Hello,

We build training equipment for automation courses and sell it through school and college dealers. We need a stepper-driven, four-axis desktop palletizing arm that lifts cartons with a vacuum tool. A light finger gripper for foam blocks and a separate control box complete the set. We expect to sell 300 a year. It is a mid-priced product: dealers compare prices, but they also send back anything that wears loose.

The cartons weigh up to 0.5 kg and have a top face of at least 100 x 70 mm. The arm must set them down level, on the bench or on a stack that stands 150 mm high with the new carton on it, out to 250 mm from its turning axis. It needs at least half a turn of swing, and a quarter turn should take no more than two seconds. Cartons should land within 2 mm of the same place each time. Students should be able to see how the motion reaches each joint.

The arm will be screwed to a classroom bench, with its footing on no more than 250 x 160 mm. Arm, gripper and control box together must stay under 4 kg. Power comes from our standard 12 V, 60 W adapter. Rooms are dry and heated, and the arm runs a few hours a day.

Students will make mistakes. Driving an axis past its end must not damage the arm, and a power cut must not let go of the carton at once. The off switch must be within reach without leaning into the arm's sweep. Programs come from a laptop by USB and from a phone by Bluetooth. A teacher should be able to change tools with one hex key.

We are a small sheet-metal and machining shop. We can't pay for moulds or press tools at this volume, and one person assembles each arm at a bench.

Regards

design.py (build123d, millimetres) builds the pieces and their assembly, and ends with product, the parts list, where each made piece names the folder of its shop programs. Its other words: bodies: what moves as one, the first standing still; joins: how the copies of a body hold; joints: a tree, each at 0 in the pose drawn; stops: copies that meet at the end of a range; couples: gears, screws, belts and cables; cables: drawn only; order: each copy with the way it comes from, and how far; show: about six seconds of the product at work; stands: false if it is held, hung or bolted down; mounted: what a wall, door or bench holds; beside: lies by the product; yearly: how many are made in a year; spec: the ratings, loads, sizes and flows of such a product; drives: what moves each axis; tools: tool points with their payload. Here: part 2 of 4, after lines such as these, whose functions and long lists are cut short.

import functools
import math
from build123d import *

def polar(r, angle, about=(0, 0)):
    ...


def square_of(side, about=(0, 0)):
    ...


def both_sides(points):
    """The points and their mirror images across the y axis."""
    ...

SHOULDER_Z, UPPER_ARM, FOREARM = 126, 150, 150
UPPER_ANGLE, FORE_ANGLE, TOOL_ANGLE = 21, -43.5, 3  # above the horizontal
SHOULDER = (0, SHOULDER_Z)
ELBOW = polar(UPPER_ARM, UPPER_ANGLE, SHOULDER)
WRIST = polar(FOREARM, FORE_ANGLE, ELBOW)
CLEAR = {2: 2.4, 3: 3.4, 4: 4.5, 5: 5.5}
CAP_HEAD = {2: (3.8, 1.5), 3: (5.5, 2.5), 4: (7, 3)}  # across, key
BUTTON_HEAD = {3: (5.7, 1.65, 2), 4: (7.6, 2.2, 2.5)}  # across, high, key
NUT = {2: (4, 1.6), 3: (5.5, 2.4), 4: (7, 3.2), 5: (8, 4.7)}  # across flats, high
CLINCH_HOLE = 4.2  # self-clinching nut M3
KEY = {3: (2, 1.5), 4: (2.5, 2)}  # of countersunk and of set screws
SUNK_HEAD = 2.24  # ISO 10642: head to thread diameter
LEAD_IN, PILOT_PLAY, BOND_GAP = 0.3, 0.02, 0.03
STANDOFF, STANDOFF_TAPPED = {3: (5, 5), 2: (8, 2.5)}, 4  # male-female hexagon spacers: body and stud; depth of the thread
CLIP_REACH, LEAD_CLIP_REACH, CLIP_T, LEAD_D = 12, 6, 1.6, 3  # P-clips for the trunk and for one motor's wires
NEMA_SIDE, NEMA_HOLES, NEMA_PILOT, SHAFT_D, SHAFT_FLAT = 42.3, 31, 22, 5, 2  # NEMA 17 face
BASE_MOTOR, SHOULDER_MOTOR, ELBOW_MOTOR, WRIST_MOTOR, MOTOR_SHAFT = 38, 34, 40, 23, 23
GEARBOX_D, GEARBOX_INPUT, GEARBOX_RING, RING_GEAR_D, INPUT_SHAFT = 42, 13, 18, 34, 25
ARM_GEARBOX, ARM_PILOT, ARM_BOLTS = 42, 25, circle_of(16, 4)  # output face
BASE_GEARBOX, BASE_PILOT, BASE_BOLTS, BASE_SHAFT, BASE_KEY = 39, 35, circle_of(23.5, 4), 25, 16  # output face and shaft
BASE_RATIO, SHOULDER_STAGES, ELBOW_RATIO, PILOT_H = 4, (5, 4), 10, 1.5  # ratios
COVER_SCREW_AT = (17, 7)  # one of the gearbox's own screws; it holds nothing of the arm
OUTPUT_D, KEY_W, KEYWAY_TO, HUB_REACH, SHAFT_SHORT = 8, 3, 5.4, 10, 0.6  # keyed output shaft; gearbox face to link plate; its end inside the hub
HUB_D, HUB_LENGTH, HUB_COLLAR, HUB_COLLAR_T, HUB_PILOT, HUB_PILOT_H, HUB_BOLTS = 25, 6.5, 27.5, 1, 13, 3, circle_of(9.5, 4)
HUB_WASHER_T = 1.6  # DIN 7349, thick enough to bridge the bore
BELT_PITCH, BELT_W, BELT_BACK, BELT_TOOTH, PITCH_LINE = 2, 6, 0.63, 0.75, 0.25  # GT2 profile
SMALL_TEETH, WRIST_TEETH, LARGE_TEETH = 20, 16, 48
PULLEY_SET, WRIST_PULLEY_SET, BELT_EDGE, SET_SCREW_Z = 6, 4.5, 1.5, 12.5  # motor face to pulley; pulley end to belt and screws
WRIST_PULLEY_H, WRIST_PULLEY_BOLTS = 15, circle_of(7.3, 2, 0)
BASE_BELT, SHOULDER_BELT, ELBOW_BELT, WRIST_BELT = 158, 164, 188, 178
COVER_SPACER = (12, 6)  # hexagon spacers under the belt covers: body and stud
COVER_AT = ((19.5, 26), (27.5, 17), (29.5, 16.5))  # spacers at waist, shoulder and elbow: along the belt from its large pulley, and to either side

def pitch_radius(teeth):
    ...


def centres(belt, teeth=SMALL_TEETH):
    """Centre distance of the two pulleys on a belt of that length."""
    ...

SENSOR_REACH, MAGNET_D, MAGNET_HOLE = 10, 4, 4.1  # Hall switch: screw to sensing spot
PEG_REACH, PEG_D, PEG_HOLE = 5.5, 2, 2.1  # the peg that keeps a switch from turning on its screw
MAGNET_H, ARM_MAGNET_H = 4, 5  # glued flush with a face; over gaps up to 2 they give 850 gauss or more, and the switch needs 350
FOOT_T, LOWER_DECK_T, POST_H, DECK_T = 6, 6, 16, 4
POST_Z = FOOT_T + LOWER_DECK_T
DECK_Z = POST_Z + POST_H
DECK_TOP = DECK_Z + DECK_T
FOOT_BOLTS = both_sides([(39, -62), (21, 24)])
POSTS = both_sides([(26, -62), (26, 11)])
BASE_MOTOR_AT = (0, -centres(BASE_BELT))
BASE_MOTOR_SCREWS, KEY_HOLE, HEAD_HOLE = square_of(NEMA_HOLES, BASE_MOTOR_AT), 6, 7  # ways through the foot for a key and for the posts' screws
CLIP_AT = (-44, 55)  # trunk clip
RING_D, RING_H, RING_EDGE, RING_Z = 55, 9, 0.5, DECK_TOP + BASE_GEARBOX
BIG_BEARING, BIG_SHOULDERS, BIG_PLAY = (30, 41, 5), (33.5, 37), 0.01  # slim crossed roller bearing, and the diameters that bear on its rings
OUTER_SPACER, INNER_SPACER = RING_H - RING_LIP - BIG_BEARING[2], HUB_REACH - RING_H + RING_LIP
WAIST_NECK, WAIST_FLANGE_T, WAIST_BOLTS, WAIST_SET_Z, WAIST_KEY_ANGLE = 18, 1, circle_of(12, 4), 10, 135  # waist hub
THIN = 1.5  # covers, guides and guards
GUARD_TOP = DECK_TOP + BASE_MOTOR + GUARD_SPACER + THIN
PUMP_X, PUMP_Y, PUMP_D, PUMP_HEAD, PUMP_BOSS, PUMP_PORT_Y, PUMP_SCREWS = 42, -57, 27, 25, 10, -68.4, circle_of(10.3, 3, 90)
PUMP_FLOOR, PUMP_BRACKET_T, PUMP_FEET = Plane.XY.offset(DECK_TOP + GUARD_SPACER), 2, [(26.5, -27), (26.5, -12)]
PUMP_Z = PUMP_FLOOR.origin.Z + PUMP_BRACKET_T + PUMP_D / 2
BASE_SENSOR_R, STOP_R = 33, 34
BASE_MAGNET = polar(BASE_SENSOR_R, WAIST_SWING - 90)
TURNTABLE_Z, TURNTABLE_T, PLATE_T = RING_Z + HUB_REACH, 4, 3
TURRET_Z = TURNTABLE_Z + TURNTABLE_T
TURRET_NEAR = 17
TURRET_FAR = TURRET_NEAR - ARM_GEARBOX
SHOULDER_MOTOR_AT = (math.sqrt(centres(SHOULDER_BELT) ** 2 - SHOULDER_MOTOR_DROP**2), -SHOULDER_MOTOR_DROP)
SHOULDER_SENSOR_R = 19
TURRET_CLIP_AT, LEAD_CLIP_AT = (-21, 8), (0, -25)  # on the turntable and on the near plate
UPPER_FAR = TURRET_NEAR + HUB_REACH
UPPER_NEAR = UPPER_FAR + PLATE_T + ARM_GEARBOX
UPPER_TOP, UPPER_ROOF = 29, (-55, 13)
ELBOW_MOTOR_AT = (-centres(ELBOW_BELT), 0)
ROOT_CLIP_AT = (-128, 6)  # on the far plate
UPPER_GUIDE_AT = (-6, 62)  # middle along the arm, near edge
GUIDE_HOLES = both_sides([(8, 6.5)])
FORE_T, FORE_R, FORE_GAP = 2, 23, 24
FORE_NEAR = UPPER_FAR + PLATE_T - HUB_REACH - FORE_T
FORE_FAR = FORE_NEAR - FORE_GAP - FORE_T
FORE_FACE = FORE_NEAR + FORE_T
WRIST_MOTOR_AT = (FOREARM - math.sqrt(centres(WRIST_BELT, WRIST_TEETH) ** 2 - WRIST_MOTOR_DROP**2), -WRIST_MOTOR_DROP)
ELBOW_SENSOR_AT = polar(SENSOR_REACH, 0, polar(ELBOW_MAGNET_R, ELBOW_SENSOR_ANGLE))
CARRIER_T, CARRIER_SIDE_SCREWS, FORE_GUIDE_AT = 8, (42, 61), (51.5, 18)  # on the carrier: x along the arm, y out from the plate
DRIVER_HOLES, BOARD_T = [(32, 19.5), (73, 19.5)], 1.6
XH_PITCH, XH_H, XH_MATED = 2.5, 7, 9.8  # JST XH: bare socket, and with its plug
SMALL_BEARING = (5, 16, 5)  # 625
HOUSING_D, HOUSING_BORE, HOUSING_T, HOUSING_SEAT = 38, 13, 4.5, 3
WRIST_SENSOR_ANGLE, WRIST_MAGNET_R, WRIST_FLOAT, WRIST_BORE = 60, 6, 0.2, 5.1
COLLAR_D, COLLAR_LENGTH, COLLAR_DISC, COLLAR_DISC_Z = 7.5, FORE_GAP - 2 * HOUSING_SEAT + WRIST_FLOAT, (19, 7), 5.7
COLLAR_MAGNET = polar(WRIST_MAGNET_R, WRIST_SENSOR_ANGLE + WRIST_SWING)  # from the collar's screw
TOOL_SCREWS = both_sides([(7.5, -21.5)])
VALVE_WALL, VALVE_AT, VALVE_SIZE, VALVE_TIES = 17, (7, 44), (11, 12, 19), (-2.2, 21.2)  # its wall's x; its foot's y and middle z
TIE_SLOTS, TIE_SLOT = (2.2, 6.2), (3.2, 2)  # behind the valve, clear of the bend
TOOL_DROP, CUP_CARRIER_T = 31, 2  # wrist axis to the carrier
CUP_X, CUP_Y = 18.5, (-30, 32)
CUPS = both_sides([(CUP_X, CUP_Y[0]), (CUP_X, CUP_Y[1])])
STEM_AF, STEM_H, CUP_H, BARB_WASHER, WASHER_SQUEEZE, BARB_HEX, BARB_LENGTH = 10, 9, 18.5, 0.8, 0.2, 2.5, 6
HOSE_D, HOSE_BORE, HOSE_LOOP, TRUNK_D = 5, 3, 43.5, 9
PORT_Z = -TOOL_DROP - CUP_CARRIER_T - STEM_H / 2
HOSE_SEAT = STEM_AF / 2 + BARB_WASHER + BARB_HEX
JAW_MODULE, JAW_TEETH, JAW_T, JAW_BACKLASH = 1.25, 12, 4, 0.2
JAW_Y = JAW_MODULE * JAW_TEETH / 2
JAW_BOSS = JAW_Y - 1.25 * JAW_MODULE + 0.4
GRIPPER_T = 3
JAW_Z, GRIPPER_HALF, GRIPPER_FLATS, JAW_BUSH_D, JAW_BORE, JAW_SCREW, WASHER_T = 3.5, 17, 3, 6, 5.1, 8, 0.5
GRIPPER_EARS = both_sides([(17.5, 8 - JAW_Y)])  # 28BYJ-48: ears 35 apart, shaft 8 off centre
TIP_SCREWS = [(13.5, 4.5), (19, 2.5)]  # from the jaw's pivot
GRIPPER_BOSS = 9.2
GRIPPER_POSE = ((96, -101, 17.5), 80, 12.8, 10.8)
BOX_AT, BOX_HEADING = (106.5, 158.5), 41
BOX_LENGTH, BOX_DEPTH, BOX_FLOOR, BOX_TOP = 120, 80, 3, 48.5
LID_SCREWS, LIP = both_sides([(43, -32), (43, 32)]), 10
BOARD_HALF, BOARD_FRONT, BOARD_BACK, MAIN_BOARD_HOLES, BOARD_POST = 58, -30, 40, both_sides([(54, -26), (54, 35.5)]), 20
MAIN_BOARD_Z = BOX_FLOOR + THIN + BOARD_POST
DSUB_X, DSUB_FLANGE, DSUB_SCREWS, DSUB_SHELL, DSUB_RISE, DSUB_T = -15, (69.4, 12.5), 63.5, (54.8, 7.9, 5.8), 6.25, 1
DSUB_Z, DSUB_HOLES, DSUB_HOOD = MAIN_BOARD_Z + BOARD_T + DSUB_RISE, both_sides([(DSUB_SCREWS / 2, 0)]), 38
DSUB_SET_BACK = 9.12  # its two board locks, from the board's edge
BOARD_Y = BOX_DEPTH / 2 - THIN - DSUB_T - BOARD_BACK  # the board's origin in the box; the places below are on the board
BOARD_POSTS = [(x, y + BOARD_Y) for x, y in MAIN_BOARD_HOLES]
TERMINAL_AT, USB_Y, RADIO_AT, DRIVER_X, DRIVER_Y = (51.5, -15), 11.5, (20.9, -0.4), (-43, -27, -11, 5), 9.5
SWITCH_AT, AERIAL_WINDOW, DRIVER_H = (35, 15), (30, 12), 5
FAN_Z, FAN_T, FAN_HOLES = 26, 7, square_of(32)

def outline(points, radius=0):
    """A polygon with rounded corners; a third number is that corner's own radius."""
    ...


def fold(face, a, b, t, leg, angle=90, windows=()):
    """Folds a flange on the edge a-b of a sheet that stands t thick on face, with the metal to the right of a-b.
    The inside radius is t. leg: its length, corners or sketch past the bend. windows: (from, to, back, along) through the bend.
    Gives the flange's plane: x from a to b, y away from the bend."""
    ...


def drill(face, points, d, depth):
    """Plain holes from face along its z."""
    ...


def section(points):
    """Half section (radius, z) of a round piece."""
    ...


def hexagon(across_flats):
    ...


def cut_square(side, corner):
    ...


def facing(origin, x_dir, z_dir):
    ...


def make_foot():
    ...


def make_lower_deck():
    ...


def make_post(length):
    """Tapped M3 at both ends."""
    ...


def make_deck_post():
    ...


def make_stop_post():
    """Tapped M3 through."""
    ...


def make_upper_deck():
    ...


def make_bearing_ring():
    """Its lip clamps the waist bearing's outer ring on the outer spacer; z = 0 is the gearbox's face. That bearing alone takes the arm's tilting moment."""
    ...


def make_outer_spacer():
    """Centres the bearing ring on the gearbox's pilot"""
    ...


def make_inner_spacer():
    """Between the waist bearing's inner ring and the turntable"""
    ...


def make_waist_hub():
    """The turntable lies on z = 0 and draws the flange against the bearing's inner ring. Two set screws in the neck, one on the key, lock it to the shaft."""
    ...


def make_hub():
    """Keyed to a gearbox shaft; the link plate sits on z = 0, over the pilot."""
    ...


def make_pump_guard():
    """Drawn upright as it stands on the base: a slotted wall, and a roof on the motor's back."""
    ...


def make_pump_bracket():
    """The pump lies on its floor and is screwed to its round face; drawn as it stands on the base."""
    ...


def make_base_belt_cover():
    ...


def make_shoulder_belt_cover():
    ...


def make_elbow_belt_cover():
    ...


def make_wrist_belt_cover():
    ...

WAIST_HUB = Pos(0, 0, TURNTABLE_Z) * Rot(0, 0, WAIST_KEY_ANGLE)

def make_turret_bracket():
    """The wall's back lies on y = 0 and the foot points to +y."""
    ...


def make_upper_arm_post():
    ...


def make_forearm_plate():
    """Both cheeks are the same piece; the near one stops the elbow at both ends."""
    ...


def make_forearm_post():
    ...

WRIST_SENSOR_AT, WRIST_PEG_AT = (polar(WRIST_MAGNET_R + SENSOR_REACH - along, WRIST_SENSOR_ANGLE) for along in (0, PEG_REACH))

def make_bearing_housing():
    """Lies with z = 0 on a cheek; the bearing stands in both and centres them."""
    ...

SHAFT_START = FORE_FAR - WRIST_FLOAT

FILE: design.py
# ================================================================ spare gripper
def make_gripper_frame():
    """The motor hangs below z = 0; the tail is tapped for the wrist plate's two tool screws."""
    side = [(-38.5, 5, 2), (-33, 6, 1), (-32.5, 12, 2), (-19.5, 12, 1), (-19.5, GRIPPER_HALF, 2), (5, GRIPPER_HALF - 1, 3), (9, 8, 2), (22, 4.5, 3)]
    with BuildPart() as part:
        with BuildSketch():
            add(outline([*[(x, -y, r) for x, y, r in side], *reversed(side)]))
            with Locations((-26, 0)):
                RectangleRounded(9, 7, 1, mode=Mode.SUBTRACT)
        extrude(amount=GRIPPER_T)
        drill(Plane.XY, [(0, -JAW_Y)], GRIPPER_BOSS, GRIPPER_T)
        drill(Plane.XY, [*GRIPPER_EARS, (0, JAW_Y), (-34.5, 0), *[(-28.5, x) for x, _ in TOOL_SCREWS]], 3, GRIPPER_T)
    return part.part


def jaw_blank(first_tooth):
    """A jaw that points along +x, with six involute teeth from first_tooth degrees round its -y side."""
    pitch = JAW_MODULE * JAW_TEETH / 2
    base, root, tip = pitch * math.cos(math.radians(20)), JAW_BOSS, pitch + JAW_MODULE

    def half_tooth(r):
        roll = lambda radius: math.tan(a := math.acos(min(base / radius, 1))) - a
        return math.degrees(math.pi / (2 * JAW_TEETH) - JAW_BACKLASH / (2 * pitch) + roll(pitch) - roll(r))

    step = 360 / JAW_TEETH
    teeth = [first_tooth + k * step for k in range(6)]
    with BuildSketch() as sketch:
        with BuildLine():
            for at in teeth:
                for way in (-1, 1):
                    ThreePointArc(*[polar(r, at + way * half_tooth(r)) for r in (base, pitch + 0.3, tip)])
                    Line(polar(base, at + way * half_tooth(base)), polar(root, at + way * half_tooth(base)))
                Line(polar(tip, at - half_tooth(tip)), polar(tip, at + half_tooth(tip)))
                if at != teeth[-1]:
                    ThreePointArc(polar(root, at + half_tooth(base)), polar(root - 0.7, at + step / 2), polar(root, at + step - half_tooth(base)))
            start, end = polar(root, teeth[0] - half_tooth(base)), polar(root, teeth[-1] + half_tooth(base))
            RadiusArc(start, (0, root), root)
            Polyline((0, root), (12, 7.5), (20, 6), (22.5, 1), (20.5, -1), (12, 0.5), (6.5, -1), end)
        make_face()
    return sketch.sketch


def make_idler_jaw():
    with BuildPart() as part:
        extrude(jaw_blank(-210), amount=JAW_T)
        drill(Plane.XY, [(0, 0)], JAW_BUSH_D, JAW_T)
        drill(Plane.XY, TIP_SCREWS, CLEAR[2], JAW_T)
    return part.part


def make_driven_jaw():
    """A screw through its edge bears on a flat of the 28BYJ-48's shaft."""
    with BuildPart() as part:
        extrude(jaw_blank(-195), amount=JAW_T)
        drill(Plane.XY, [(0, 0)], JAW_BORE, JAW_T)
        drill(Plane.ZX, [(JAW_T / 2, 0)], 2, JAW_BOSS + 1)
        drill(Plane.XY, TIP_SCREWS, CLEAR[2], JAW_T)
    return part.part


def make_jaw_tip():
    bite = 0.3 - JAW_Y
    with BuildPart() as part:
        with BuildSketch():
            add(outline([(10, 0), (21, -2.5), (21.5, bite, 0), (41.5, bite), (41.5, bite + 2), (21, 8.5), (10, 8)], 0.8))
            with Locations(*[(x, bite) for x in (24.5, 28.5, 32.5, 36.5)]):
                Circle(1.1, mode=Mode.SUBTRACT)
        extrude(amount=THIN)
        drill(Plane.XY, TIP_SCREWS, CLEAR[2], THIN)
    return part.part


BUSH_COLLAR, BUSH_BORE, BUSH_PLAY = (8, JAW_Z - GRIPPER_T), 3.2, 0.05
BUSH_H = BUSH_COLLAR[1] + JAW_T + 0.1


def make_jaw_bush():
    with BuildPart() as part:
        r, bore, collar, thick = (JAW_BUSH_D - BUSH_PLAY) / 2, BUSH_BORE / 2, BUSH_COLLAR[0] / 2, BUSH_COLLAR[1]
        revolve(section([(bore, 0), (collar, 0), (collar, thick), (r, thick), (r, BUSH_H - LEAD_IN), (r - LEAD_IN, BUSH_H), (bore, BUSH_H)]))
    return part.part


# ================================================================ controller
def make_controller_tray():
    half, root, high = BOX_LENGTH / 2, BOX_DEPTH / 2 - 2 * THIN, BOX_TOP - BOX_FLOOR - 4 * THIN
    floor, sill = Plane.XY.offset(BOX_FLOOR), half - 4
    side = [(0, 0), (2 * sill, 0), (sill + half, 6, 2), (sill + half, high - 1, 2), (sill + 50, high - 1), (sill + 50, high), (sill - 50, high),
            (sill - 50, high - 1), (sill - half, high - 1, 2), (sill - half, 6, 2)]
    left, right = (50 - RADIO_AT[0] + way * AERIAL_WINDOW[0] / 2 for way in (-1, 1))
    front_lip = [(0, 0), (100, 0), (100, LIP, 1.5), (right, LIP, 1), (right, 3, 1), (left, 3, 1), (left, LIP, 1), (0, LIP, 1.5)]  # cut back over the aerial
    with BuildPart() as part:
        with BuildSketch(floor):
            add(outline(both_sides([(sill, -root), (sill + 2, 2 - root, 1), (sill + 2, root - 2, 1), (sill, root)])))
        extrude(amount=THIN)
        drill(floor, BOARD_POSTS, CLEAR[3], THIN)
        for way, windows, lip in ((1, [(15, 28, 1.5, 1.5)], front_lip), (-1, [], LIP)):
            wall = fold(floor, (way * sill, -way * root), (-way * sill, -way * root), THIN, side, 90, windows)
            fold(wall, (sill - 50, high), (sill + 50, high), THIN, lip)
        drill(Plane.XY.offset(BOX_TOP - THIN), LID_SCREWS, CLINCH_HOLE, THIN)
        with BuildSketch(Plane.XZ.offset(BOX_DEPTH / 2 - THIN)):
            with Locations((44, 36.5), (44, 30)):
                SlotOverall(13, 3.8)
        extrude(amount=THIN, mode=Mode.SUBTRACT)
        with BuildSketch(Plane.XZ.offset(-BOX_DEPTH / 2)):
            with Locations(SWITCH_AT):
                Rectangle(19.2, 12.9)  # KCD1 rocker cut-out
            with Locations((DSUB_X, DSUB_Z)):
                RectangleRounded(DSUB_SHELL[0] + 2.4, DSUB_SHELL[1] + 3.6, 2)  # D-sub 37 cut-out, for a socket behind the wall
                with Locations(*DSUB_HOLES):
                    Circle(CLEAR[3] / 2)
        extrude(amount=THIN, mode=Mode.SUBTRACT)
    return part.part


LID_END = BOX_LENGTH / 2 + 0.5


def make_controller_lid():
    top, root, half = Plane.XY.offset(BOX_TOP), LID_END - THIN, BOX_DEPTH / 2 - 2
    with BuildPart() as part:
        with BuildSketch(top):
            Rectangle(2 * root, 2 * half)
            with GridLocations(9, 1, 7, 1):
                SlotOverall(34, 3.5, rotation=90, mode=Mode.SUBTRACT)  # air outlet
            with Locations((RADIO_AT[0], BOARD_Y + RADIO_AT[1] - 24)):
                RectangleRounded(*AERIAL_WINDOW, 3, mode=Mode.SUBTRACT)  # over the Bluetooth aerial
        extrude(amount=THIN)
        drill(top, LID_SCREWS, CLEAR[3], THIN)
        drop = BOX_TOP - THIN - BOX_FLOOR - 1
        fold(top, (-root, -half), (-root, half), THIN, drop, -90)
        fold(top, (root, half), (root, -half), THIN, drop, -90)
        fan_wall = Plane.YZ.offset(-LID_END - THIN)
        drill(fan_wall, [(0, FAN_Z)], 34, THIN)
        drill(fan_wall, [(y, z + FAN_Z) for y, z in FAN_HOLES], CLINCH_HOLE, THIN)
        with BuildSketch(Plane.YZ.offset(LID_END)):
            with Locations((BOARD_Y + TERMINAL_AT[1], 40)):
                Rectangle(12.5, 40, align=(Align.CENTER, Align.MAX))  # open below, so the lid drops over the terminal
            with Locations((BOARD_Y + USB_Y, MAIN_BOARD_Z + 6)):
                RectangleRounded(16, 13, 2)  # USB plug
        extrude(amount=THIN, mode=Mode.SUBTRACT)
    return part.part


def make_board_post():
    return make_post(BOARD_POST)


def make_main_board():
    with BuildPart() as part:
        with BuildSketch():
            add(outline(both_sides([(BOARD_HALF, BOARD_FRONT), (BOARD_HALF, BOARD_BACK)]), 2))
        extrude(amount=BOARD_T)
        drill(Plane.XY, MAIN_BOARD_HOLES, 3.2, BOARD_T)
        drill(Plane.XY, [(DSUB_X + x, BOARD_BACK - DSUB_SET_BACK) for x, _ in DSUB_HOLES], 3.2, BOARD_T)
    return part.part


# ================================================================ bought drive units (face on z = 0, shaft toward +z); their bearings are left out, but for the gearboxes' input bearing
UP = (Align.CENTER, Align.CENTER, Align.MIN)
DOWN = (Align.CENTER, Align.CENTER, Align.MAX)


def make_stator(length, tapped_back=False):
    with BuildPart() as part:
        extrude(cut_square(NEMA_SIDE, 4), amount=-7)
        extrude(Pos(0, 0, -7) * cut_square(NEMA_SIDE - 0.4, 6), amount=15 - length)
        extrude(Pos(0, 0, -length) * cut_square(NEMA_SIDE, 4), amount=8)
        Cylinder(NEMA_PILOT / 2, 2, align=UP)
        with Locations((-NEMA_SIDE / 2, 0, -length)):
            Box(4, 12, 6, align=(Align.MAX, Align.CENTER, Align.MIN))  # JST PH socket
        back = Plane.XY.offset(-length)
        drill(back, [(0, 0)], SHAFT_D + 0.06, length + 2)
        drill(back, [(0, 0)], 9, 1.5)
        drill(back.offset(6), [(0, 0)], 22.4, length - 11)
        drill(Plane.XY.offset(-5), square_of(NEMA_HOLES), 3, 5)
        if tapped_back:
            drill(back, square_of(NEMA_HOLES), 3, 6)
        else:
            drill(back, square_of(NEMA_HOLES), 6, 2.5)
            with Locations(*[(*p, 0.3 - length) for p in square_of(NEMA_HOLES)]):
                Cylinder(2.6, 2.2, align=UP)
                Box(3, 0.8, 2, mode=Mode.SUBTRACT)
                Box(0.8, 3, 2, mode=Mode.SUBTRACT)
    return part.part


def make_rotor(length):
    with BuildPart() as part:
        revolve(section([(0, 0.5 - length), (SHAFT_D / 2, 0.5 - length), (SHAFT_D / 2, 6.1 - length), (11, 6.1 - length), (11, -5.1), (SHAFT_D / 2, -5.1),
                         (SHAFT_D / 2, MOTOR_SHAFT - 0.4), (SHAFT_D / 2 - 0.4, MOTOR_SHAFT), (0, MOTOR_SHAFT)]))
        with Locations((0, SHAFT_FLAT, 8)):
            Box(6, 2, 20, align=(Align.CENTER, Align.MIN, Align.MIN), mode=Mode.SUBTRACT)
    return part.part


@functools.cache
def make_gearbox_input():
    with BuildPart() as part:
        extrude(cut_square(GEARBOX_D, 3), amount=-5)
        Cylinder(GEARBOX_D / 2 - 0.2, GEARBOX_INPUT, align=DOWN)
        Cylinder(NEMA_PILOT / 2 - 0.01, 2, align=UP)
        drill(Plane.XY.offset(-GEARBOX_INPUT), [(0, 0)], SHAFT_D + 0.06, GEARBOX_INPUT + 2)
        drill(Plane.XY.offset(-GEARBOX_INPUT), [(0, 0)], 16.1, 7.1)
        drill(Plane.XY.offset(-7), [*square_of(NEMA_HOLES), COVER_SCREW_AT], 3, 7)
    return part.part


@functools.cache
def make_gearbox_ring():
    with BuildPart() as part:
        with Locations((0, 0, -GEARBOX_INPUT)):
            Cylinder(GEARBOX_D / 2, GEARBOX_RING, align=DOWN)
        Hole(RING_GEAR_D / 2)
    return part.part


def make_gearbox_output(length, pilot, bolts, square):
    start = -GEARBOX_INPUT - GEARBOX_RING
    with BuildPart() as part:
        with Locations((0, 0, start)):
            Cylinder(GEARBOX_D / 2 - 0.2, length + start, align=DOWN)
        if square:
            extrude(Pos(0, 0, -length) * cut_square(GEARBOX_D, 2), amount=6)
        else:
            with Locations((0, 0, 4 - length)), PolarLocations(GEARBOX_D / 2, 4, 10):
                Box(6, 5.5, 5, align=UP, mode=Mode.SUBTRACT)
        with Locations((0, 0, -length)):
            Cylinder(pilot / 2 - 0.01, PILOT_H, align=DOWN)
        drill(Plane.XY.offset(-length - 2), [(0, 0)], 10.06, length)
        drill(Plane.XY.offset(-length), bolts, 3, 6.5)
    return part.part


def sun_radius(ratio):
    return RING_GEAR_D / 2 / (ratio - 1)


def make_gearbox_sun(ratio):
    """Input shaft with its bearing and the sun, drawn at its pitch circle"""
    r, sun, end = SHAFT_D / 2, sun_radius(ratio) - 0.05, -GEARBOX_INPUT - 11
    with BuildPart() as part:
        revolve(section([(0, end), (sun, end), (sun, -GEARBOX_INPUT + 0.2), (8, -GEARBOX_INPUT + 0.2), (8, -6), (r, -6), (r, INPUT_SHAFT - 0.4),
                         (r - 0.4, INPUT_SHAFT), (0, INPUT_SHAFT)]))
        with Locations((0, SHAFT_FLAT, 10)):
            Box(6, 2, 20, align=(Align.CENTER, Align.MIN, Align.MIN), mode=Mode.SUBTRACT)
    return part.part


def make_gearbox_carrier(ratio, shoulder, end, key, tapped_end):
    """The keyed output shaft, the carrier, and three planets drawn at their pitch circles; of two stages only the first is drawn"""
    sun, cage = sun_radius(ratio), -GEARBOX_INPUT - 12
    r, web = OUTPUT_D / 2 - 0.01, 0.1 - GEARBOX_INPUT - GEARBOX_RING
    with BuildPart() as part:
        revolve(section([(0, cage), (15.5, cage), (15.5, web), (5, web), (5, shoulder), (r, shoulder), (r, end + 0.4), (r - 0.4, end), (0, end)]))
        with Locations((0, 0, cage)), PolarLocations((RING_GEAR_D / 2 + sun) / 2, 3):
            Cylinder((RING_GEAR_D / 2 - sun) / 2 - 0.05, 11, align=UP)
        with Locations((2.5, 0, end + 0.3)):
            Box(KEY_TOP - 2.5, KEY_W - 0.02, key, align=(Align.MIN, Align.CENTER, Align.MIN))
        if tapped_end:
            drill(Plane.XY.offset(end), [(0, 0)], 4, 9)
    return part.part


KEY_TOP, ARM_SHAFT_END = KEYWAY_TO - 0.2, SHAFT_SHORT - ARM_GEARBOX - HUB_REACH - HUB_PILOT_H


def make_arm_carrier(ratio):
    """An M4 screw in the shaft's end clamps the hub on its shoulder."""
    return make_gearbox_carrier(ratio, HUB_LENGTH - ARM_GEARBOX - HUB_REACH, ARM_SHAFT_END, 8, True)


def make_base_carrier():
    """The waist hub stands clear of its shoulder, since the waist bearing sets its height."""
    return make_gearbox_carrier(BASE_RATIO, -BASE_GEARBOX - PILOT_H, -BASE_GEARBOX - BASE_SHAFT, BASE_KEY, False)


def make_pulley(teeth, flange, hub, height, face_holes=()):
    tip = pitch_radius(teeth) - PITCH_LINE
    with BuildPart() as part:
        with BuildSketch(Plane.XY.offset(1)):
            Circle(tip)
            with PolarLocations(tip - 0.2, teeth):
                Circle(0.58, mode=Mode.SUBTRACT)
        extrude(amount=7)
        Cylinder(flange / 2, 1, align=UP)
        revolve(section([(0, 8), (flange / 2, 8), (flange / 2, 9), (hub / 2, 9), (hub / 2, height - 0.4), (hub / 2 - 0.4, height), (0, height)] if flange > hub else
                        [(0, 8), (hub / 2, 8), (hub / 2, height - 0.4), (hub / 2 - 0.4, height), (0, height)]))
        Hole(SHAFT_D / 2 + 0.01)
        if face_holes:
            drill(Plane.XY.offset(height - 7), face_holes, 3, 7)
        else:
            drill(Plane.YZ, [(0, SET_SCREW_Z)], 3, hub)
        drill(Plane.ZX, [(SET_SCREW_Z, 0)], 3, hub)
    return part.part


def make_belt(length, teeth=SMALL_TEETH):
    """The large pulley stands at the origin and the small one on +x."""
    span, large, small = centres(length, teeth), pitch_radius(LARGE_TEETH) - PITCH_LINE, pitch_radius(teeth) - PITCH_LINE
    angle = math.degrees(math.acos((large - small) / span))

    def loop(grow):
        with BuildSketch() as sketch:
            with BuildLine():
                ThreePointArc(polar(large + grow, angle), (-large - grow, 0), polar(large + grow, -angle))
                ThreePointArc(polar(small + grow, angle, (span, 0)), (span + small + grow, 0), polar(small + grow, -angle, (span, 0)))
                for way in (1, -1):
                    Line(polar(large + grow, way * angle), polar(small + grow, way * angle, (span, 0)))
            make_face()
        return sketch.sketch

    run = math.dist(polar(large, angle), polar(small, angle, (span, 0)))
    with BuildPart() as part:
        with BuildSketch():
            add(loop(BELT_BACK))
            add(loop(0), mode=Mode.SUBTRACT)
            with Locations(*[polar(s, way * (angle - 90), polar(large - BELT_TOOTH + 0.56, way * angle))
                             for s in range(6, int(run) - 3, BELT_PITCH) for way in (1, -1)]):
                Circle(0.56)
        extrude(amount=BELT_W)
    return part.part


@functools.cache
def make_bearing_ring_of(bore, outside, width):
    with BuildPart() as part:
        Cylinder(outside / 2, width, align=UP)
        Hole(bore / 2)
    return part.part


# ================================================================ bought air and electric parts
def make_pump_head():
    """Axis along z from its front face; the suction elbow points to -x and the exhaust to +y."""
    reach, r = PUMP_Y - PUMP_PORT_Y, PUMP_D / 2
    with BuildPart() as part:
        revolve(section([(0, reach + 2.2), (2.2, reach + 2.2), (2.2, 4.5), (PUMP_BOSS / 2, 3.5), (PUMP_BOSS / 2, 0), (r - 1.8, 0), (r, -1.8), (r, -6.5), (r - 0.5, -6.5),
                         (r - 0.5, -7.2), (r, -7.2), (r, -PUMP_HEAD), (0, -PUMP_HEAD)]))
        intake, exhaust = facing((0, 0, reach), (0, 1, 0), (-1, 0, 0)), facing((0, 0, -10), (1, 0, 0), (0, 1, 0))
        add([intake * Solid.make_cylinder(1.6, 6), intake * Pos(0, 0, 6) * Solid.make_cone(1.85, 1.4, 3), exhaust * Solid.make_cylinder(2, r + 6)])
        drill(intake, [(0, 0)], 2, 9)
        drill(exhaust, [(0, 0)], 2, r + 6)
        drill(Plane.XY.offset(-8), [(0, 0)], 2, reach + 9)
        drill(Plane.XY.offset(-12), [(0, 0)], 18, 4)
        drill(Plane.XY.offset(-7), PUMP_SCREWS, 2, 7)  # the threads of its three cover screws lie deeper
    return part.part


def make_pump_motor():
    with BuildPart() as part:
        revolve(section([(0, -PUMP_HEAD), (12.2, -PUMP_HEAD), (12.2, -55), (11.2, -56), (3.2, -56), (3.2, -57.5), (0, -57.5)]))
        with Locations((0, 8, -56), (0, -8, -56)):
            Box(2, 0.5, 3, align=DOWN)
        with Locations(*[Rot(0, 0, angle) * Pos(12.2, 0, z) for angle, z in ((62, -36), (38, -39))]):
            Box(1.6, 2, 7, mode=Mode.SUBTRACT)  # vents in the can
    return part.part


def make_band(inside, width, head_at, head_angle):
    """A cable tie drawn tight round an outline, with its head."""
    with BuildPart() as part:
        with BuildSketch():
            add(inside)
            offset(amount=0.8)
            with Locations(Pos(*head_at) * Rot(0, 0, head_angle)):
                Rectangle(4, 4.5, align=(Align.MIN, Align.CENTER))
            add(inside, mode=Mode.SUBTRACT)
        extrude(amount=width / 2, both=True)
    return part.part


def make_valve_body():
    """Plastic foot with the cup port below and the vent ahead; the pump port is on top of the core. It stands on z = 0."""
    deep, wide, high = VALVE_SIZE
    with BuildPart() as part:
        Box(deep, wide, 4.5, align=UP)
        nozzle = [(3, 4), (1.6, 4), (1.6, 6), (1.85, 6), (1.4, 9), (0, 9)]
        revolve(section([*[(r, -z) for r, z in reversed(nozzle)], *[(r, high + z) for r, z in nozzle]]))
        Hole(0.9)
        drill(Plane.YZ, [(0, 2.2)], 1.8, deep)
    return part.part


def make_valve_yoke():
    deep, wide, high = VALVE_SIZE
    with BuildPart() as part:
        with Locations((0, 0, 4.5)):
            Box(deep, wide, high - 4.5, align=UP)
        with Locations((0, 0, 5.5)):
            Box(deep, wide - 2, high - 6.5, align=UP, mode=Mode.SUBTRACT)
        Hole(3)
    return part.part


def make_valve_coil():
    with BuildPart() as part:
        with BuildSketch(Plane.XY.offset(5.5)):
            RectangleRounded(VALVE_SIZE[0] - 0.4, VALVE_SIZE[1] - 2.4, 3.5)
            Circle(3, mode=Mode.SUBTRACT)
        extrude(amount=VALVE_SIZE[2] - 6.5)
    return part.part


def make_valve_tie():
    back, inner, outer = -VALVE_SIZE[0] / 2, TIE_SLOTS[0] + 0.5, TIE_SLOTS[1] - 0.5
    with BuildSketch() as inside:
        Circle(3)
        add(outline([(back - THIN, inner), (back - THIN, outer), (back, outer), (1.4, 2.6), (-2.4, -1.6), (back, inner)]))
    return make_band(inside.sketch, 2.5, (3, 0), 0)


def make_cup_stem():
    """M5 stud above z = 0, two M5 ports along x, and the cup's barb below."""
    with BuildPart() as part:
        extrude(Rot(0, 0, 30) * hexagon(STEM_AF), amount=-STEM_H)
        Cylinder(2.5, 9, align=UP)
        revolve(section([(0, -STEM_H), (2.5, -STEM_H), (2.5, -STEM_H - 3), (3.2, -STEM_H - 3), (2.6, -STEM_H - 5.5), (0, -STEM_H - 5.5)]))
        drill(Plane.YZ.offset(-STEM_AF / 2), [(0, -STEM_H / 2)], 5, STEM_AF)
        drill(Plane.XY.offset(-STEM_H - 6), [(0, 0)], 2.5, STEM_H / 2 + 6)
    return part.part


def make_cup():
    """Bellows cup, 20 across, hanging from z = 0."""
    with BuildPart() as part:
        revolve(Plane.XZ * outline([(2.5, 0), (7.5, 0, 0.8), (7.5, -6.5, 0.8), (5.2, -8.5, 0.5), (8.8, -12, 0.5), (4.8, -15, 0.5), (10, 0.4 - CUP_H), (10, -CUP_H), (9, -CUP_H),
                                    (3.4, -15), (7.2, -12), (3.8, -8.5), (3.2, -3), (2.5, -3)]))
    return part.part


def make_barb(closed=False):
    """M5 fitting; its hexagon seats on z = 0."""
    with BuildPart() as part:
        extrude(hexagon(7), amount=BARB_HEX)
        Cylinder(2.5, 3.8, align=DOWN)
        if not closed:
            revolve(section([(0, BARB_HEX), (1.5, BARB_HEX), (1.5, BARB_HEX + 3), (1.75, BARB_HEX + 3), (1.4, BARB_HEX + BARB_LENGTH), (0, BARB_HEX + BARB_LENGTH)]))
            Hole(1)
    return part.part


def make_hose(points, radii=()):
    """Silicone hose along points, bent round each corner."""
    with BuildPart() as part:
        with BuildLine() as path:
            FilletPolyline(*points, radius=radii) if radii else Line(*points)
        with BuildSketch(Plane(points[0], z_dir=Vector(points[1]) - Vector(points[0]))):
            Circle(HOSE_D / 2)
            Circle(HOSE_BORE / 2, mode=Mode.SUBTRACT)
        sweep(path=path.wire())
    return part.part


def make_home_switch():
    """Hall switch; its screw is at the origin and it senses at SENSOR_REACH along x."""
    with BuildPart() as part:
        with BuildSketch():
            with Locations((SENSOR_REACH / 2 - 0.5, 0)):
                RectangleRounded(SENSOR_REACH + 4, 5, 1)
            Circle(1.1, mode=Mode.SUBTRACT)
        extrude(amount=1)
        with Locations((SENSOR_REACH - 3, 0)):
            Box(8, 5, 3, align=UP)
        with Locations((PEG_REACH, 0)):
            Cylinder(PEG_D / 2, 1.4, align=DOWN)
    return part.part


def make_gripper_motor():
    """28BYJ-48 with its shaft at the origin."""
    with BuildPart() as part:
        with Locations((0, 8)):
            Cylinder(14, 19, align=DOWN)
        with BuildSketch():
            with Locations((0, 8)):
                SlotCenterToCenter(35, 7)
            with Locations((-17.5, 8), (17.5, 8)):
                Circle(2.1, mode=Mode.SUBTRACT)
        extrude(amount=-0.8)
        with Locations((0, 21, -1)):
            Box(14.6, 8, 16, align=DOWN)
        Cylinder(4.5, 1.5, align=UP)
        drill(Plane.XY.offset(-4), [(0, 0)], 5.06, 6)
        drill(Plane.XY.offset(-5.2), [(0, 0)], 8.2, 1.2)
    return part.part


def make_gripper_shaft():
    with BuildPart() as part:
        revolve(section([(0, -5.1), (4, -5.1), (4, -4.1), (2.5, -4.1), (2.5, 10), (0, 10)]))
        with Locations(*[(0, way * (GRIPPER_FLATS / 2 + 1), 4) for way in (1, -1)]):
            Box(6, 2, 10, align=UP, mode=Mode.SUBTRACT)
    return part.part


def make_plug():
    """JST XH five-pole housing."""
    with BuildPart() as part:
        Box(14.8, 7.5, 4.1, align=UP)
        with Locations((-4.5, 0, 4.1), (4.5, 0, 4.1)):
            Box(1, 5, 1.4, align=UP)
    return part.part


def make_socket(poles, plugged):
    """JST XH socket; its row of pins lies on the x axis."""
    length = (poles - 1) * XH_PITCH + 4.9
    with BuildPart() as part:
        with Locations((0, -0.5)):
            Box(length, 5.75, XH_H, align=UP)
            if plugged:
                Box(length - 1.7, 4.1, XH_MATED, align=UP)
        if not plugged:
            with Locations((0, -0.5, 2)):
                Box(length - 1.5, 4.25, XH_H, align=UP, mode=Mode.SUBTRACT)
            with GridLocations(XH_PITCH, 1, poles, 1):
                Box(0.64, 0.64, XH_H - 0.5, align=UP)
    return part.part


def make_header(poles):
    with BuildPart() as part:
        Box(2.5, poles * 2.54, 2.5, align=UP)
        with GridLocations(1, 2.54, 1, poles):
            Box(0.64, 0.64, 8.5, align=UP)
    return part.part


def make_clip(d, reach):
    """P-clip that grips a cable of diameter d; its screw is at the origin, and the cable runs along y."""
    with BuildPart() as part:
        with BuildSketch(Plane.XZ):
            with Locations((-reach, d / 2 + 1)):
                Circle(d / 2 + 1)
            with Locations((-reach, 0)):
                Rectangle(reach + 3.5, CLIP_T, align=(Align.MIN, Align.MIN))
            with Locations((-reach, d / 2 + 1)):
                Circle(d / 2 - 0.1, mode=Mode.SUBTRACT)
        extrude(amount=4, both=True)
        drill(Plane.XY, [(0, 0)], CLEAR[3], 2)
    return part.part


def make_fan():
    with BuildPart() as part:
        with BuildSketch():
            RectangleRounded(40, 40, 3)
            Circle(19, mode=Mode.SUBTRACT)
            with Locations(*FAN_HOLES):
                Circle(1.7, mode=Mode.SUBTRACT)
        extrude(amount=FAN_T)
        Cylinder(10, FAN_T - 0.5, align=UP)
        Box(39, 2, 1.2, align=UP)
        Box(2, 39, 1.2, align=UP)
        with Locations(*[Rot(0, 0, k * 360 / 7) * Pos(13.5, 0, 4) * Rot(25, 0, 0) for k in range(7)]):
            Box(8.4, 9, 0.8)
    return part.part


def make_terminal():
    """Two-pole 5.08 header with its screw plug; the pins' row is on the origin."""
    with BuildPart() as part:
        with Locations((-2, 0)):
            Box(10, 11.5, 8.6, align=(Align.MIN, Align.CENTER, Align.MIN))
        with Locations((8, 0)):
            Box(7, 10.2, 13, align=(Align.MIN, Align.CENTER, Align.MIN))
        drill(Plane.YZ.offset(10), [(-2.54, 4), (2.54, 4)], 3, 5)
        drill(Plane.XY.offset(11), [(11.5, -2.54), (11.5, 2.54)], 3.6, 2)
    return part.part


def make_radio():
    """Serial module on its four-pin header, which stands on the origin; the aerial points to -y."""
    with BuildPart() as part:
        Box(10.2, 2.5, 10, align=UP)
        with Locations((0, -12.5, 10)):
            Box(15.5, 30, 1.2, align=UP)
        with Locations((0, -16, 11.2)):
            Box(13, 23, 1.8, align=UP)
    return part.part


def make_rocker():
    with BuildPart() as part:
        Box(21, 15, 2, align=UP)
        Box(19, 12.7, 11, align=DOWN)
        Box(7.8, 4.8, 17.1, align=DOWN)
        extrude(Plane.XZ * outline([(-8.3, 2), (8.3, 2), (8.3, 5.1), (0, 3.1), (-8.3, 3.1)]), amount=5, both=True)
    return part.part


def make_driver():
    """A4988 carrier on its two rows of pins, with its chip and its trimmer."""
    with BuildPart() as part:
        with GridLocations(12.7, 1, 2, 1):
            Box(2.5, 20.3, 2.5, align=UP)
        with Locations((0, 0, 2.5)):
            Box(15.2, 20.3, 1.6, align=UP)
        with Locations((0, 0, DRIVER_H)):
            Box(5, 5, 1, align=DOWN)
        with Locations((0, -7.8, 4)):
            Cylinder(1.5, 1.3, align=UP)
    return part.part


def make_heat_sink():
    """Its fins run along x, with the fan's draught."""
    with BuildPart() as part:
        Box(9, 9, 1.5, align=UP)
        with GridLocations(1, 2.05, 1, 5):
            Box(9, 0.8, 10, align=UP)
    return part.part


def d_shell(grow):
    half, high = DSUB_SHELL[0] / 2 + grow, DSUB_SHELL[1] / 2 + grow
    return outline(both_sides([(half - 1.4, -high), (half, high)]), 2 + grow)


def make_arm_socket():
    """Right-angle D-sub 37 socket: its flange's face is z = 0, and the board lies below it, toward -y."""
    with BuildPart() as part:
        Box(*DSUB_FLANGE, 6, align=DOWN)
        Box(DSUB_SHELL[0], DSUB_FLANGE[1], 13.3, align=DOWN)
        with Locations((0, -DSUB_RISE, 0)):
            Box(DSUB_FLANGE[0], 2.5, DSUB_SET_BACK + DSUB_T + 2.5, align=(Align.CENTER, Align.MIN, Align.MAX))  # the feet; their board locks are left out
        extrude(d_shell(0), amount=DSUB_SHELL[2])
        drill(Plane.XY.offset(-6), DSUB_HOLES, 3, 6)
    return part.part


def make_arm_plug():
    """D-sub 37 plug in its hood; its flange's face is z = 0, and the trunk leaves along z."""
    with BuildPart() as part:
        Box(*DSUB_FLANGE, THIN, align=UP)
        extrude(d_shell(0.6) - d_shell(0.1), amount=-DSUB_SHELL[2])
        extrude(Plane.XZ * outline(both_sides([(28, 0), (28, 16), (9, DSUB_HOOD)])), amount=7.5, both=True)
        drill(Plane.XY, DSUB_HOLES, CLEAR[3], THIN)
        drill(Plane.XY.offset(DSUB_HOOD - 10), [(0, 0)], TRUNK_D - 0.2, 10)  # its cable clamp
    return part.part


def make_rubber_foot():
    with BuildPart() as part:
        Cone(4.2, 5, BOX_FLOOR, align=DOWN)
    return part.part


# ================================================================ standard fasteners (head on z = 0, shank toward -z)
def shank(d, length):
    return [(d / 2, 0), (d / 2, 0.12 * d - length), (0.38 * d, -length), (0, -length)]


@functools.cache
def make_cap_screw(d, length):
    across, key = CAP_HEAD[d]
    with BuildPart() as part:
        revolve(section([(0, d), (across / 2 - 0.1 * d, d), (across / 2, 0.9 * d), (across / 2, 0), *shank(d, length)]))
        extrude(Pos(0, 0, d) * hexagon(key), amount=-0.55 * d, mode=Mode.SUBTRACT)
    return part.part


@functools.cache
def make_button_screw(d, length):
    across, high, key = BUTTON_HEAD[d]
    with BuildPart() as part:
        revolve(section([(0, high), (0.23 * across, high), (0.42 * across, 0.55 * high), (across / 2, 0.15 * high), (across / 2, 0), *shank(d, length)]))
        extrude(Pos(0, 0, high) * hexagon(key), amount=-0.6 * high, mode=Mode.SUBTRACT)
    return part.part


def make_sunk_screw(d, length):
    with BuildPart() as part:
        revolve(section([(0, 0), (SUNK_HEAD * d / 2, 0), (d / 2, (1 - SUNK_HEAD) * d / 2), *shank(d, length)[1:]]))
        extrude(hexagon(KEY[d][0]), amount=-0.45 * d, mode=Mode.SUBTRACT)
    return part.part


def make_set_screw(d, length):
    with BuildPart() as part:
        revolve(section([(0, 0), *shank(d, length)]))
        extrude(hexagon(KEY[d][1]), amount=-d / 2, mode=Mode.SUBTRACT)
    return part.part


@functools.cache
def make_nut(d, collar=0):
    across, high = NUT[d]
    with BuildPart() as part:
        extrude(hexagon(across), amount=high)
        revolve(section([(0, 0), (across / 2, 0), (0.6 * across, 0.06 * across), (0.6 * across, high - 0.06 * across), (across / 2, high), (0, high)]), mode=Mode.INTERSECT)
        if collar:
            Cylinder(0.47 * across, high + collar, align=UP)
        Hole(d / 2)
    return part.part


def make_standoff(d, size=None):
    """Male-female hexagon spacer; its body stands on z = 0."""
    body, stud = size or STANDOFF[d]
    with BuildPart() as part:
        extrude(hexagon(NUT[d][0]), amount=body)
        revolve(section([(0, 0), *shank(d, stud)]))
        drill(Plane.XY.offset(body - STANDOFF_TAPPED), [(0, 0)], d, STANDOFF_TAPPED)
    return part.part


def make_insert():
    with BuildPart() as part:
        Cylinder(2, 4, align=DOWN)
        Hole(1.5)
    return part.part


def make_clinch_nut():
    """Its shank stands in the sheet, below z = 0."""
    with BuildPart() as part:
        revolve(section([(1.5, -0.9), (CLINCH_HOLE / 2, -0.9), (CLINCH_HOLE / 2, 0), (3.15, 0), (3.15, 1.5), (1.5, 1.5)]))
    return part.part


def make_magnet(length):
    with BuildPart() as part:
        Cylinder(MAGNET_D / 2, length, align=UP)
    return part.part


# ================================================================ where things stand
def side_view(at, angle):
    """x along a link, y up, z toward the near side."""
    return Location(Plane((at[0], 0, at[1]), (math.cos(math.radians(angle)), 0, math.sin(math.radians(angle))), (0, -1, 0)))


def spots(frame, points, z, flip=False):
    return [frame * Pos(*p, z) * Rot(180 * flip, 0, 0) for p in points]


def bearing_to(a, b):
    return math.degrees(math.atan2(b[1] - a[1], b[0] - a[0]))


FLIP, LEVEL = Rot(180, 0, 0), Rot(-90, 0, 0)

BASE, TURRET, UPPER, FORE, TOOL = Location(), side_view(SHOULDER, 0), side_view(ELBOW, UPPER_ANGLE), side_view(ELBOW, FORE_ANGLE), side_view(WRIST, TOOL_ANGLE)
CUP_FRAME, WRIST_AXIS = TOOL * LEVEL, FORE * Pos(FOREARM, 0)
BOX = Pos(*BOX_AT) * Rot(0, 0, BOX_HEADING)
GRIPPER = Pos(*GRIPPER_POSE[0]) * Rot(0, 0, GRIPPER_POSE[1]) * Rot(90 - GRIPPER_POSE[2], 0, 0) * Rot(0, 0, -GRIPPER_POSE[3])

# Faces of the four motors and of the three gearboxes: base, shoulder, elbow, wrist.
MOTORS = [Pos(*BASE_MOTOR_AT, DECK_TOP) * FLIP, TURRET * Pos(*SHOULDER_MOTOR_AT, TURRET_FAR) * FLIP,
          UPPER * Pos(*ELBOW_MOTOR_AT, UPPER_NEAR), FORE * Pos(*WRIST_MOTOR_AT, FORE_NEAR)]
GEARBOXES = [Pos(0, 0, DECK_TOP) * FLIP, TURRET * Pos(0, 0, TURRET_FAR) * FLIP, UPPER * Pos(0, 0, UPPER_NEAR)]
STATORS = [place * Rot(0, 0, angle) for place, angle in zip(MOTORS, (0, 90, 0, 0))]  # the shoulder motor's socket faces up
OUTPUTS = [GEARBOXES[0] * Rot(0, 0, -WAIST_KEY_ANGLE), GEARBOXES[1] * Rot(0, 0, -UPPER_ANGLE), GEARBOXES[2] * Rot(0, 0, FORE_ANGLE - UPPER_ANGLE)]
HUBS = [place * Pos(0, 0, -ARM_GEARBOX - HUB_REACH) * FLIP for place in OUTPUTS[1:]]
WAIST_SET_SCREWS = [WAIST_HUB * Pos(0, 0, WAIST_SET_Z) * turn * Pos(0, 0, r + 5) for turn, r in ((Rot(0, 90, 0), KEY_TOP), (LEVEL, OUTPUT_D / 2 - 0.01))]
SMALL_PULLEYS = [place * Pos(0, 0, z) for place, z in zip(MOTORS, (PULLEY_SET, PULLEY_SET, PULLEY_SET, WRIST_PULLEY_SET))]
LARGE_PULLEYS = [place * Pos(0, 0, PULLEY_SET) for place in GEARBOXES]
WRIST_SHAFT = TOOL * Rot(0, 0, 180)  # its flats face the cups
WRIST_PULLEY = WRIST_SHAFT * Pos(0, 0, FORE_NEAR + WRIST_PULLEY_SET)
BELTS = [large * Rot(0, 0, bearing_to((0, 0), tuple((large.inverse() * small).position))) * Pos(0, 0, BELT_EDGE)
         for large, small in zip([*LARGE_PULLEYS, WRIST_PULLEY], SMALL_PULLEYS)]
# The belt covers' spacers stand on the plates; at the wrist they take the place of two motor screws.
COVER_FEET = [belt * Pos(0, 0, t - BELT_EDGE - gap) for belt, t, gap in
              zip(BELTS, (DECK_T, PLATE_T, PLATE_T, FORE_T), (PULLEY_SET, PULLEY_SET, PULLEY_SET, WRIST_PULLEY_SET))]
COVER_FIXINGS = [*[[(x, y), (x, -y)] for x, y in COVER_AT],
                 [tuple((BELTS[3].inverse() * MOTORS[3] * Pos(*p)).position)[:2] for p in square_of(NEMA_HOLES) if p[0] > 0]]
COVERS = [foot * Pos(0, 0, COVER_SPACER[0]) for foot in COVER_FEET]
SET_SCREWS = [place * Pos(0, 0, SET_SCREW_Z) * turn * Pos(0, 0, r + 4) for place in SMALL_PULLEYS + LARGE_PULLEYS
              for turn, r in ((LEVEL, SHAFT_FLAT), (Rot(0, 90, 0), SHAFT_D / 2))] + [WRIST_PULLEY * Pos(0, SHAFT_FLAT + 4, SET_SCREW_Z) * LEVEL]
SENSORS = [Pos(0, -BASE_SENSOR_R - SENSOR_REACH, GUARD_TOP) * Rot(0, 0, 90),
           TURRET * Pos(-SENSOR_REACH, SHOULDER_SENSOR_R, TURRET_NEAR + PLATE_T),
           FORE * Pos(*ELBOW_SENSOR_AT, FORE_FACE) * Rot(0, 0, 180),
           WRIST_AXIS * Pos(*WRIST_SENSOR_AT, FORE_FAR + FORE_T + HOUSING_T) * Rot(0, 0, WRIST_SENSOR_ANGLE + 180)]
COLLAR = WRIST_SHAFT * Pos(0, 0, SHAFT_START + SMALL_BEARING[2]) * Rot(0, 0, 90)
MAGNETS = [Pos(*BASE_MAGNET, TURNTABLE_Z), COLLAR * Pos(*COLLAR_MAGNET, COLLAR_DISC_Z)]
WRIST_BEARINGS = [WRIST_AXIS * Pos(0, 0, z) for z in (FORE_FACE - SMALL_BEARING[2], SHAFT_START)]
HOUSINGS = [WRIST_AXIS * Pos(0, 0, FORE_NEAR) * FLIP, WRIST_AXIS * Pos(0, 0, FORE_FAR + FORE_T)]
PUMP = Pos(PUMP_X, PUMP_Y, PUMP_Z) * Rot(90, 0, 0)
UPPER_GUIDE = UPPER * Pos(UPPER_GUIDE_AT[0], UPPER_TOP, UPPER_GUIDE_AT[1]) * LEVEL
CARRIER = FORE * Pos(0, FORE_R, FORE_FACE) * LEVEL
FORE_GUIDE = CARRIER * Pos(FORE_GUIDE_AT[0], -FORE_GUIDE_AT[1])
WRIST_BOARD = CARRIER * Pos(0, 0, -CARRIER_T) * FLIP
ACROSS = Rot(0, 0, -90)
CLIPS = [Pos(*CLIP_AT, FOOT_T), Pos(*TURRET_CLIP_AT, TURRET_Z), UPPER * Pos(*ROOT_CLIP_AT, UPPER_FAR + PLATE_T) * ACROSS,
         FORE_GUIDE * Pos(*GUIDE_HOLES[1], THIN) * ACROSS]
LEAD_CLIP = TURRET * Pos(*LEAD_CLIP_AT, TURRET_NEAR) * FLIP * ACROSS
VALVE_IN_TOOL = (VALVE_WALL + VALVE_SIZE[0] / 2, -VALVE_AT[1], VALVE_AT[0])
VALVE = CUP_FRAME * Pos(*VALVE_IN_TOOL)
STEMS = spots(CUP_FRAME, CUPS, -TOOL_DROP - CUP_CARRIER_T)
PORTS = [place * Pos(0, 0, -STEM_H / 2) * Rot(0, way * 90, 0) * Pos(0, 0, STEM_AF / 2) for place in STEMS for way in (1, -1)]
BLIND_PORT = 5  # the rear port of the last cup
JAWS = [GRIPPER * Pos(0, JAW_Y, JAW_Z), GRIPPER * Pos(0, -JAW_Y, JAW_Z + JAW_T) * FLIP]
GRIPPER_MOTOR = GRIPPER * Pos(0, -JAW_Y, -WASHER_T)
TIPS = [JAWS[0] * Pos(0, 0, JAW_T), JAWS[1] * Pos(0, 0, -THIN)]
TIP_BOLTS = [(x, way * (JAW_Y + y)) for way in (1, -1) for x, y in TIP_SCREWS]
FAN = BOX * Pos(-LID_END - THIN, 0, FAN_Z) * Rot(0, -90, 0)
LID_NUTS = [*spots(BOX, LID_SCREWS, BOX_TOP - THIN, True), *spots(FAN, FAN_HOLES, -THIN, True)]
BACK_WALL = BOX * Pos(0, BOX_DEPTH / 2) * Rot(90, 0, 0)
MAIN_BOARD = BOX * Pos(0, BOARD_Y, MAIN_BOARD_Z)
DRIVERS = spots(MAIN_BOARD, [(x, DRIVER_Y) for x in DRIVER_X], BOARD_T)
ARM_SOCKET = BOX * Pos(DSUB_X, BOX_DEPTH / 2 - THIN, DSUB_Z) * Rot(90, 180, 0)
ARM_PLUG = ARM_SOCKET * Pos(0, 0, THIN + STANDOFF[3][0])
PLUG = Pos(84, 6) * Rot(0, 0, 50)

if __name__ == "__main__":
    cap, button, nut, ring = make_cap_screw, make_button_screw, make_nut, make_bearing_ring_of
    hub, deck_post, standoff, bracket, cheek = make_hub(), make_deck_post(), make_standoff(3), make_turret_bracket(), make_forearm_plate()
    upper_post, forearm_post, board_post, housing = make_upper_arm_post(), make_forearm_post(), make_board_post(), make_bearing_housing()
    valve_spacer, jaw_tip, stem, cup, barb = make_standoff(2), make_jaw_tip(), make_cup_stem(), make_cup(), make_barb()
    small_pulley, large_pulley = make_pulley(SMALL_TEETH, 15, 16, 15.5), make_pulley(LARGE_TEETH, 33, 20, 17)
    arm_output, stop_post, trunk_clip = make_gearbox_output(ARM_GEARBOX, ARM_PILOT, ARM_BOLTS, False), make_stop_post(), make_clip(TRUNK_D, CLIP_REACH)
    ring_screw, plate_screw, hub_set_screw, driver, heat_sink = make_sunk_screw(3, 14), make_sunk_screw(3, 8), make_set_screw(4, 5), make_driver(), make_heat_sink()
    sunk_screw, set_screw, magnet, home_switch = make_sunk_screw(4, 16), make_set_screw(3, 4), make_magnet(MAGNET_H), make_home_switch()
    valve_tie, rubber_foot, insert, clinch_nut, arm_magnet = make_valve_tie(), make_rubber_foot(), make_insert(), make_clinch_nut(), make_magnet(ARM_MAGNET_H)
    link_hose = make_hose([(HOSE_SEAT - CUP_X, 0, 0), (CUP_X - HOSE_SEAT, 0, 0)])
    front_hose = make_hose([(x, y, PORT_Z) for x, y in zip((CUP_X + HOSE_SEAT, HOSE_LOOP, HOSE_LOOP, CUP_X + HOSE_SEAT), sorted(CUP_Y * 2))], [10.5, 10.5])
    feed_hose = make_hose([(*VALVE_IN_TOOL[:2], VALVE_AT[0] - 4), (*VALVE_IN_TOOL[:2], -7), (20, -49, -30), (-47, -53, -31), (-50, CUP_Y[0], PORT_Z),
                           (-CUP_X - HOSE_SEAT, CUP_Y[0], PORT_Z)], [20, 18, 11, 10])
    cover_spacer = make_standoff(3, COVER_SPACER)
    assembly = Compound(children=[
        BASE * make_foot(),  # Foot-1
        Pos(0, 0, FOOT_T) * make_lower_deck(),  # Lower deck-1
        *[place * sunk_screw for place in spots(BASE, FOOT_BOLTS, 0, True)],  # Foot screw
        *[place * nut(4) for place in spots(BASE, FOOT_BOLTS, POST_Z)],  # Foot nut
        *[place * deck_post for place in spots(BASE, POSTS, POST_Z)],  # Deck post
        *[place * cap(3, 10) for place in spots(BASE, POSTS, FOOT_T, True)],  # Deck post screw
        Pos(0, 0, DECK_Z) * make_upper_deck(),  # Upper deck-1
        *[place * cap(3, 10) for place in spots(BASE, POSTS, DECK_TOP)],  # Deck screw
        STATORS[0] * make_stator(BASE_MOTOR, True),  # Base motor stator-1
        MOTORS[0] * make_rotor(BASE_MOTOR),  # Base motor rotor-1
        STATORS[1] * make_stator(SHOULDER_MOTOR),  # Shoulder motor stator-1
        MOTORS[1] * make_rotor(SHOULDER_MOTOR),  # Shoulder motor rotor-1
        STATORS[2] * make_stator(ELBOW_MOTOR),  # Elbow motor stator-1
        MOTORS[2] * make_rotor(ELBOW_MOTOR),  # Elbow motor rotor-1
        STATORS[3] * make_stator(WRIST_MOTOR),  # Wrist motor stator-1
        MOTORS[3] * make_rotor(WRIST_MOTOR),  # Wrist motor rotor-1
        GEARBOXES[0] * make_gearbox_input(),  # Base gearbox input housing-1
        GEARBOXES[0] * make_gearbox_ring(),  # Base gearbox ring gear-1
        GEARBOXES[0] * make_gearbox_output(BASE_GEARBOX, BASE_PILOT, BASE_BOLTS, True),  # Base gearbox output housing-1
        GEARBOXES[0] * make_gearbox_sun(BASE_RATIO),  # Base gearbox sun shaft-1
        OUTPUTS[0] * make_base_carrier(),  # Base gearbox planet carrier-1
        GEARBOXES[1] * make_gearbox_input(),  # Shoulder gearbox input housing-1
        GEARBOXES[1] * make_gearbox_ring(),  # Shoulder gearbox ring gear-1
        GEARBOXES[1] * arm_output,  # Shoulder gearbox output housing-1
        GEARBOXES[1] * make_gearbox_sun(SHOULDER_STAGES[0]),  # Shoulder gearbox sun shaft-1
        OUTPUTS[1] * make_arm_carrier(SHOULDER_STAGES[0]),  # Shoulder gearbox planet carrier-1
        GEARBOXES[2] * make_gearbox_input(),  # Elbow gearbox input housing-1
        GEARBOXES[2] * make_gearbox_ring(),  # Elbow gearbox ring gear-1
        GEARBOXES[2] * arm_output,  # Elbow gearbox output housing-1
        GEARBOXES[2] * make_gearbox_sun(ELBOW_RATIO),  # Elbow gearbox sun shaft-1
        OUTPUTS[2] * make_arm_carrier(ELBOW_RATIO),  # Elbow gearbox planet carrier-1
        *[place * small_pulley for place in SMALL_PULLEYS[:3]],  # Motor pulley
        SMALL_PULLEYS[3] * make_pulley(WRIST_TEETH, 14, 15, 15.5),  # Wrist motor pulley-1
        *[place * large_pulley for place in LARGE_PULLEYS],  # Gearbox pulley
        WRIST_PULLEY * make_pulley(LARGE_TEETH, 33, 20, WRIST_PULLEY_H, WRIST_PULLEY_BOLTS),  # Wrist pulley-1
        *[place * set_screw for place in SET_SCREWS],  # Pulley set screw, thread lock
        BELTS[0] * make_belt(BASE_BELT),  # Base belt-1
        BELTS[1] * make_belt(SHOULDER_BELT),  # Shoulder belt-1
        BELTS[2] * make_belt(ELBOW_BELT),  # Elbow belt-1
        BELTS[3] * make_belt(WRIST_BELT, WRIST_TEETH),  # Wrist belt-1
        *[place * cover_spacer for foot, fixings in zip(COVER_FEET, COVER_FIXINGS) for place in spots(foot, fixings, 0)],  # Cover spacer
        COVERS[0] * make_base_belt_cover(),  # Base belt cover-1
        COVERS[1] * make_shoulder_belt_cover(),  # Shoulder belt cover-1
        COVERS[2] * make_elbow_belt_cover(),  # Elbow belt cover-1
        COVERS[3] * make_wrist_belt_cover(),  # Wrist belt cover-1
        *[place * button(3, 5) for cover, fixings in zip(COVERS, COVER_FIXINGS) for place in spots(cover, fixings, THIN)],  # Belt cover screw
        *[place * hub for place in HUBS],  # Hub
        *[place * Pos(0, 0, HUB_PILOT_H) * ring(4.3, 12, HUB_WASHER_T) for place in HUBS],  # Hub washer
        *[place * Pos(0, 0, HUB_PILOT_H + HUB_WASHER_T) * button(4, 8) for place in HUBS],  # Hub end screw, thread lock
        *[place * cap(3, 8) for unit in (MOTORS[0], GEARBOXES[0]) for place in spots(unit, square_of(NEMA_HOLES), DECK_T)],  # Base drive screw
        Pos(0, 0, RING_Z) * make_bearing_ring(),  # Bearing ring-1
        *[place * ring_screw for place in spots(BASE, BASE_BOLTS, RING_Z + RING_H)],  # Ring screw
        Pos(0, 0, RING_Z) * make_outer_spacer(),  # Outer spacer-1
        Pos(0, 0, RING_Z + OUTER_SPACER) * ring(35, *BIG_BEARING[1:]),  # Base bearing outer-1
        Pos(0, 0, RING_Z + OUTER_SPACER) * ring(BIG_BEARING[0], 34.5, BIG_BEARING[2]),  # Base bearing inner-1
        Pos(0, 0, TURNTABLE_Z - INNER_SPACER) * make_inner_spacer(),  # Inner spacer-1
        WAIST_HUB * make_waist_hub(),  # Waist hub-1
        *[place * hub_set_screw for place in WAIST_SET_SCREWS],  # Hub set screw, thread lock
        *[place * standoff for place in spots(BASE, BASE_MOTOR_SCREWS, DECK_TOP + BASE_MOTOR)],  # Guard spacer
        BASE * make_pump_guard(),  # Pump guard-1
        *[place * cap(3, 5) for place in spots(BASE, BASE_MOTOR_SCREWS, GUARD_TOP)],  # Guard screw
        PUMP * make_pump_head(),  # Pump head-1
        PUMP * make_pump_motor(),  # Pump motor-1
        *[place * standoff for place in spots(BASE, PUMP_FEET, DECK_TOP)],  # Guard spacer
        BASE * make_pump_bracket(),  # Pump bracket-1
        *[place * cap(3, 5) for place in spots(PUMP_FLOOR.location, PUMP_FEET, PUMP_BRACKET_T)],  # Pump bracket screw
        *[place * cap(2, 8) for place in spots(PUMP, PUMP_SCREWS, PUMP_BRACKET_T)],  # Pump screw
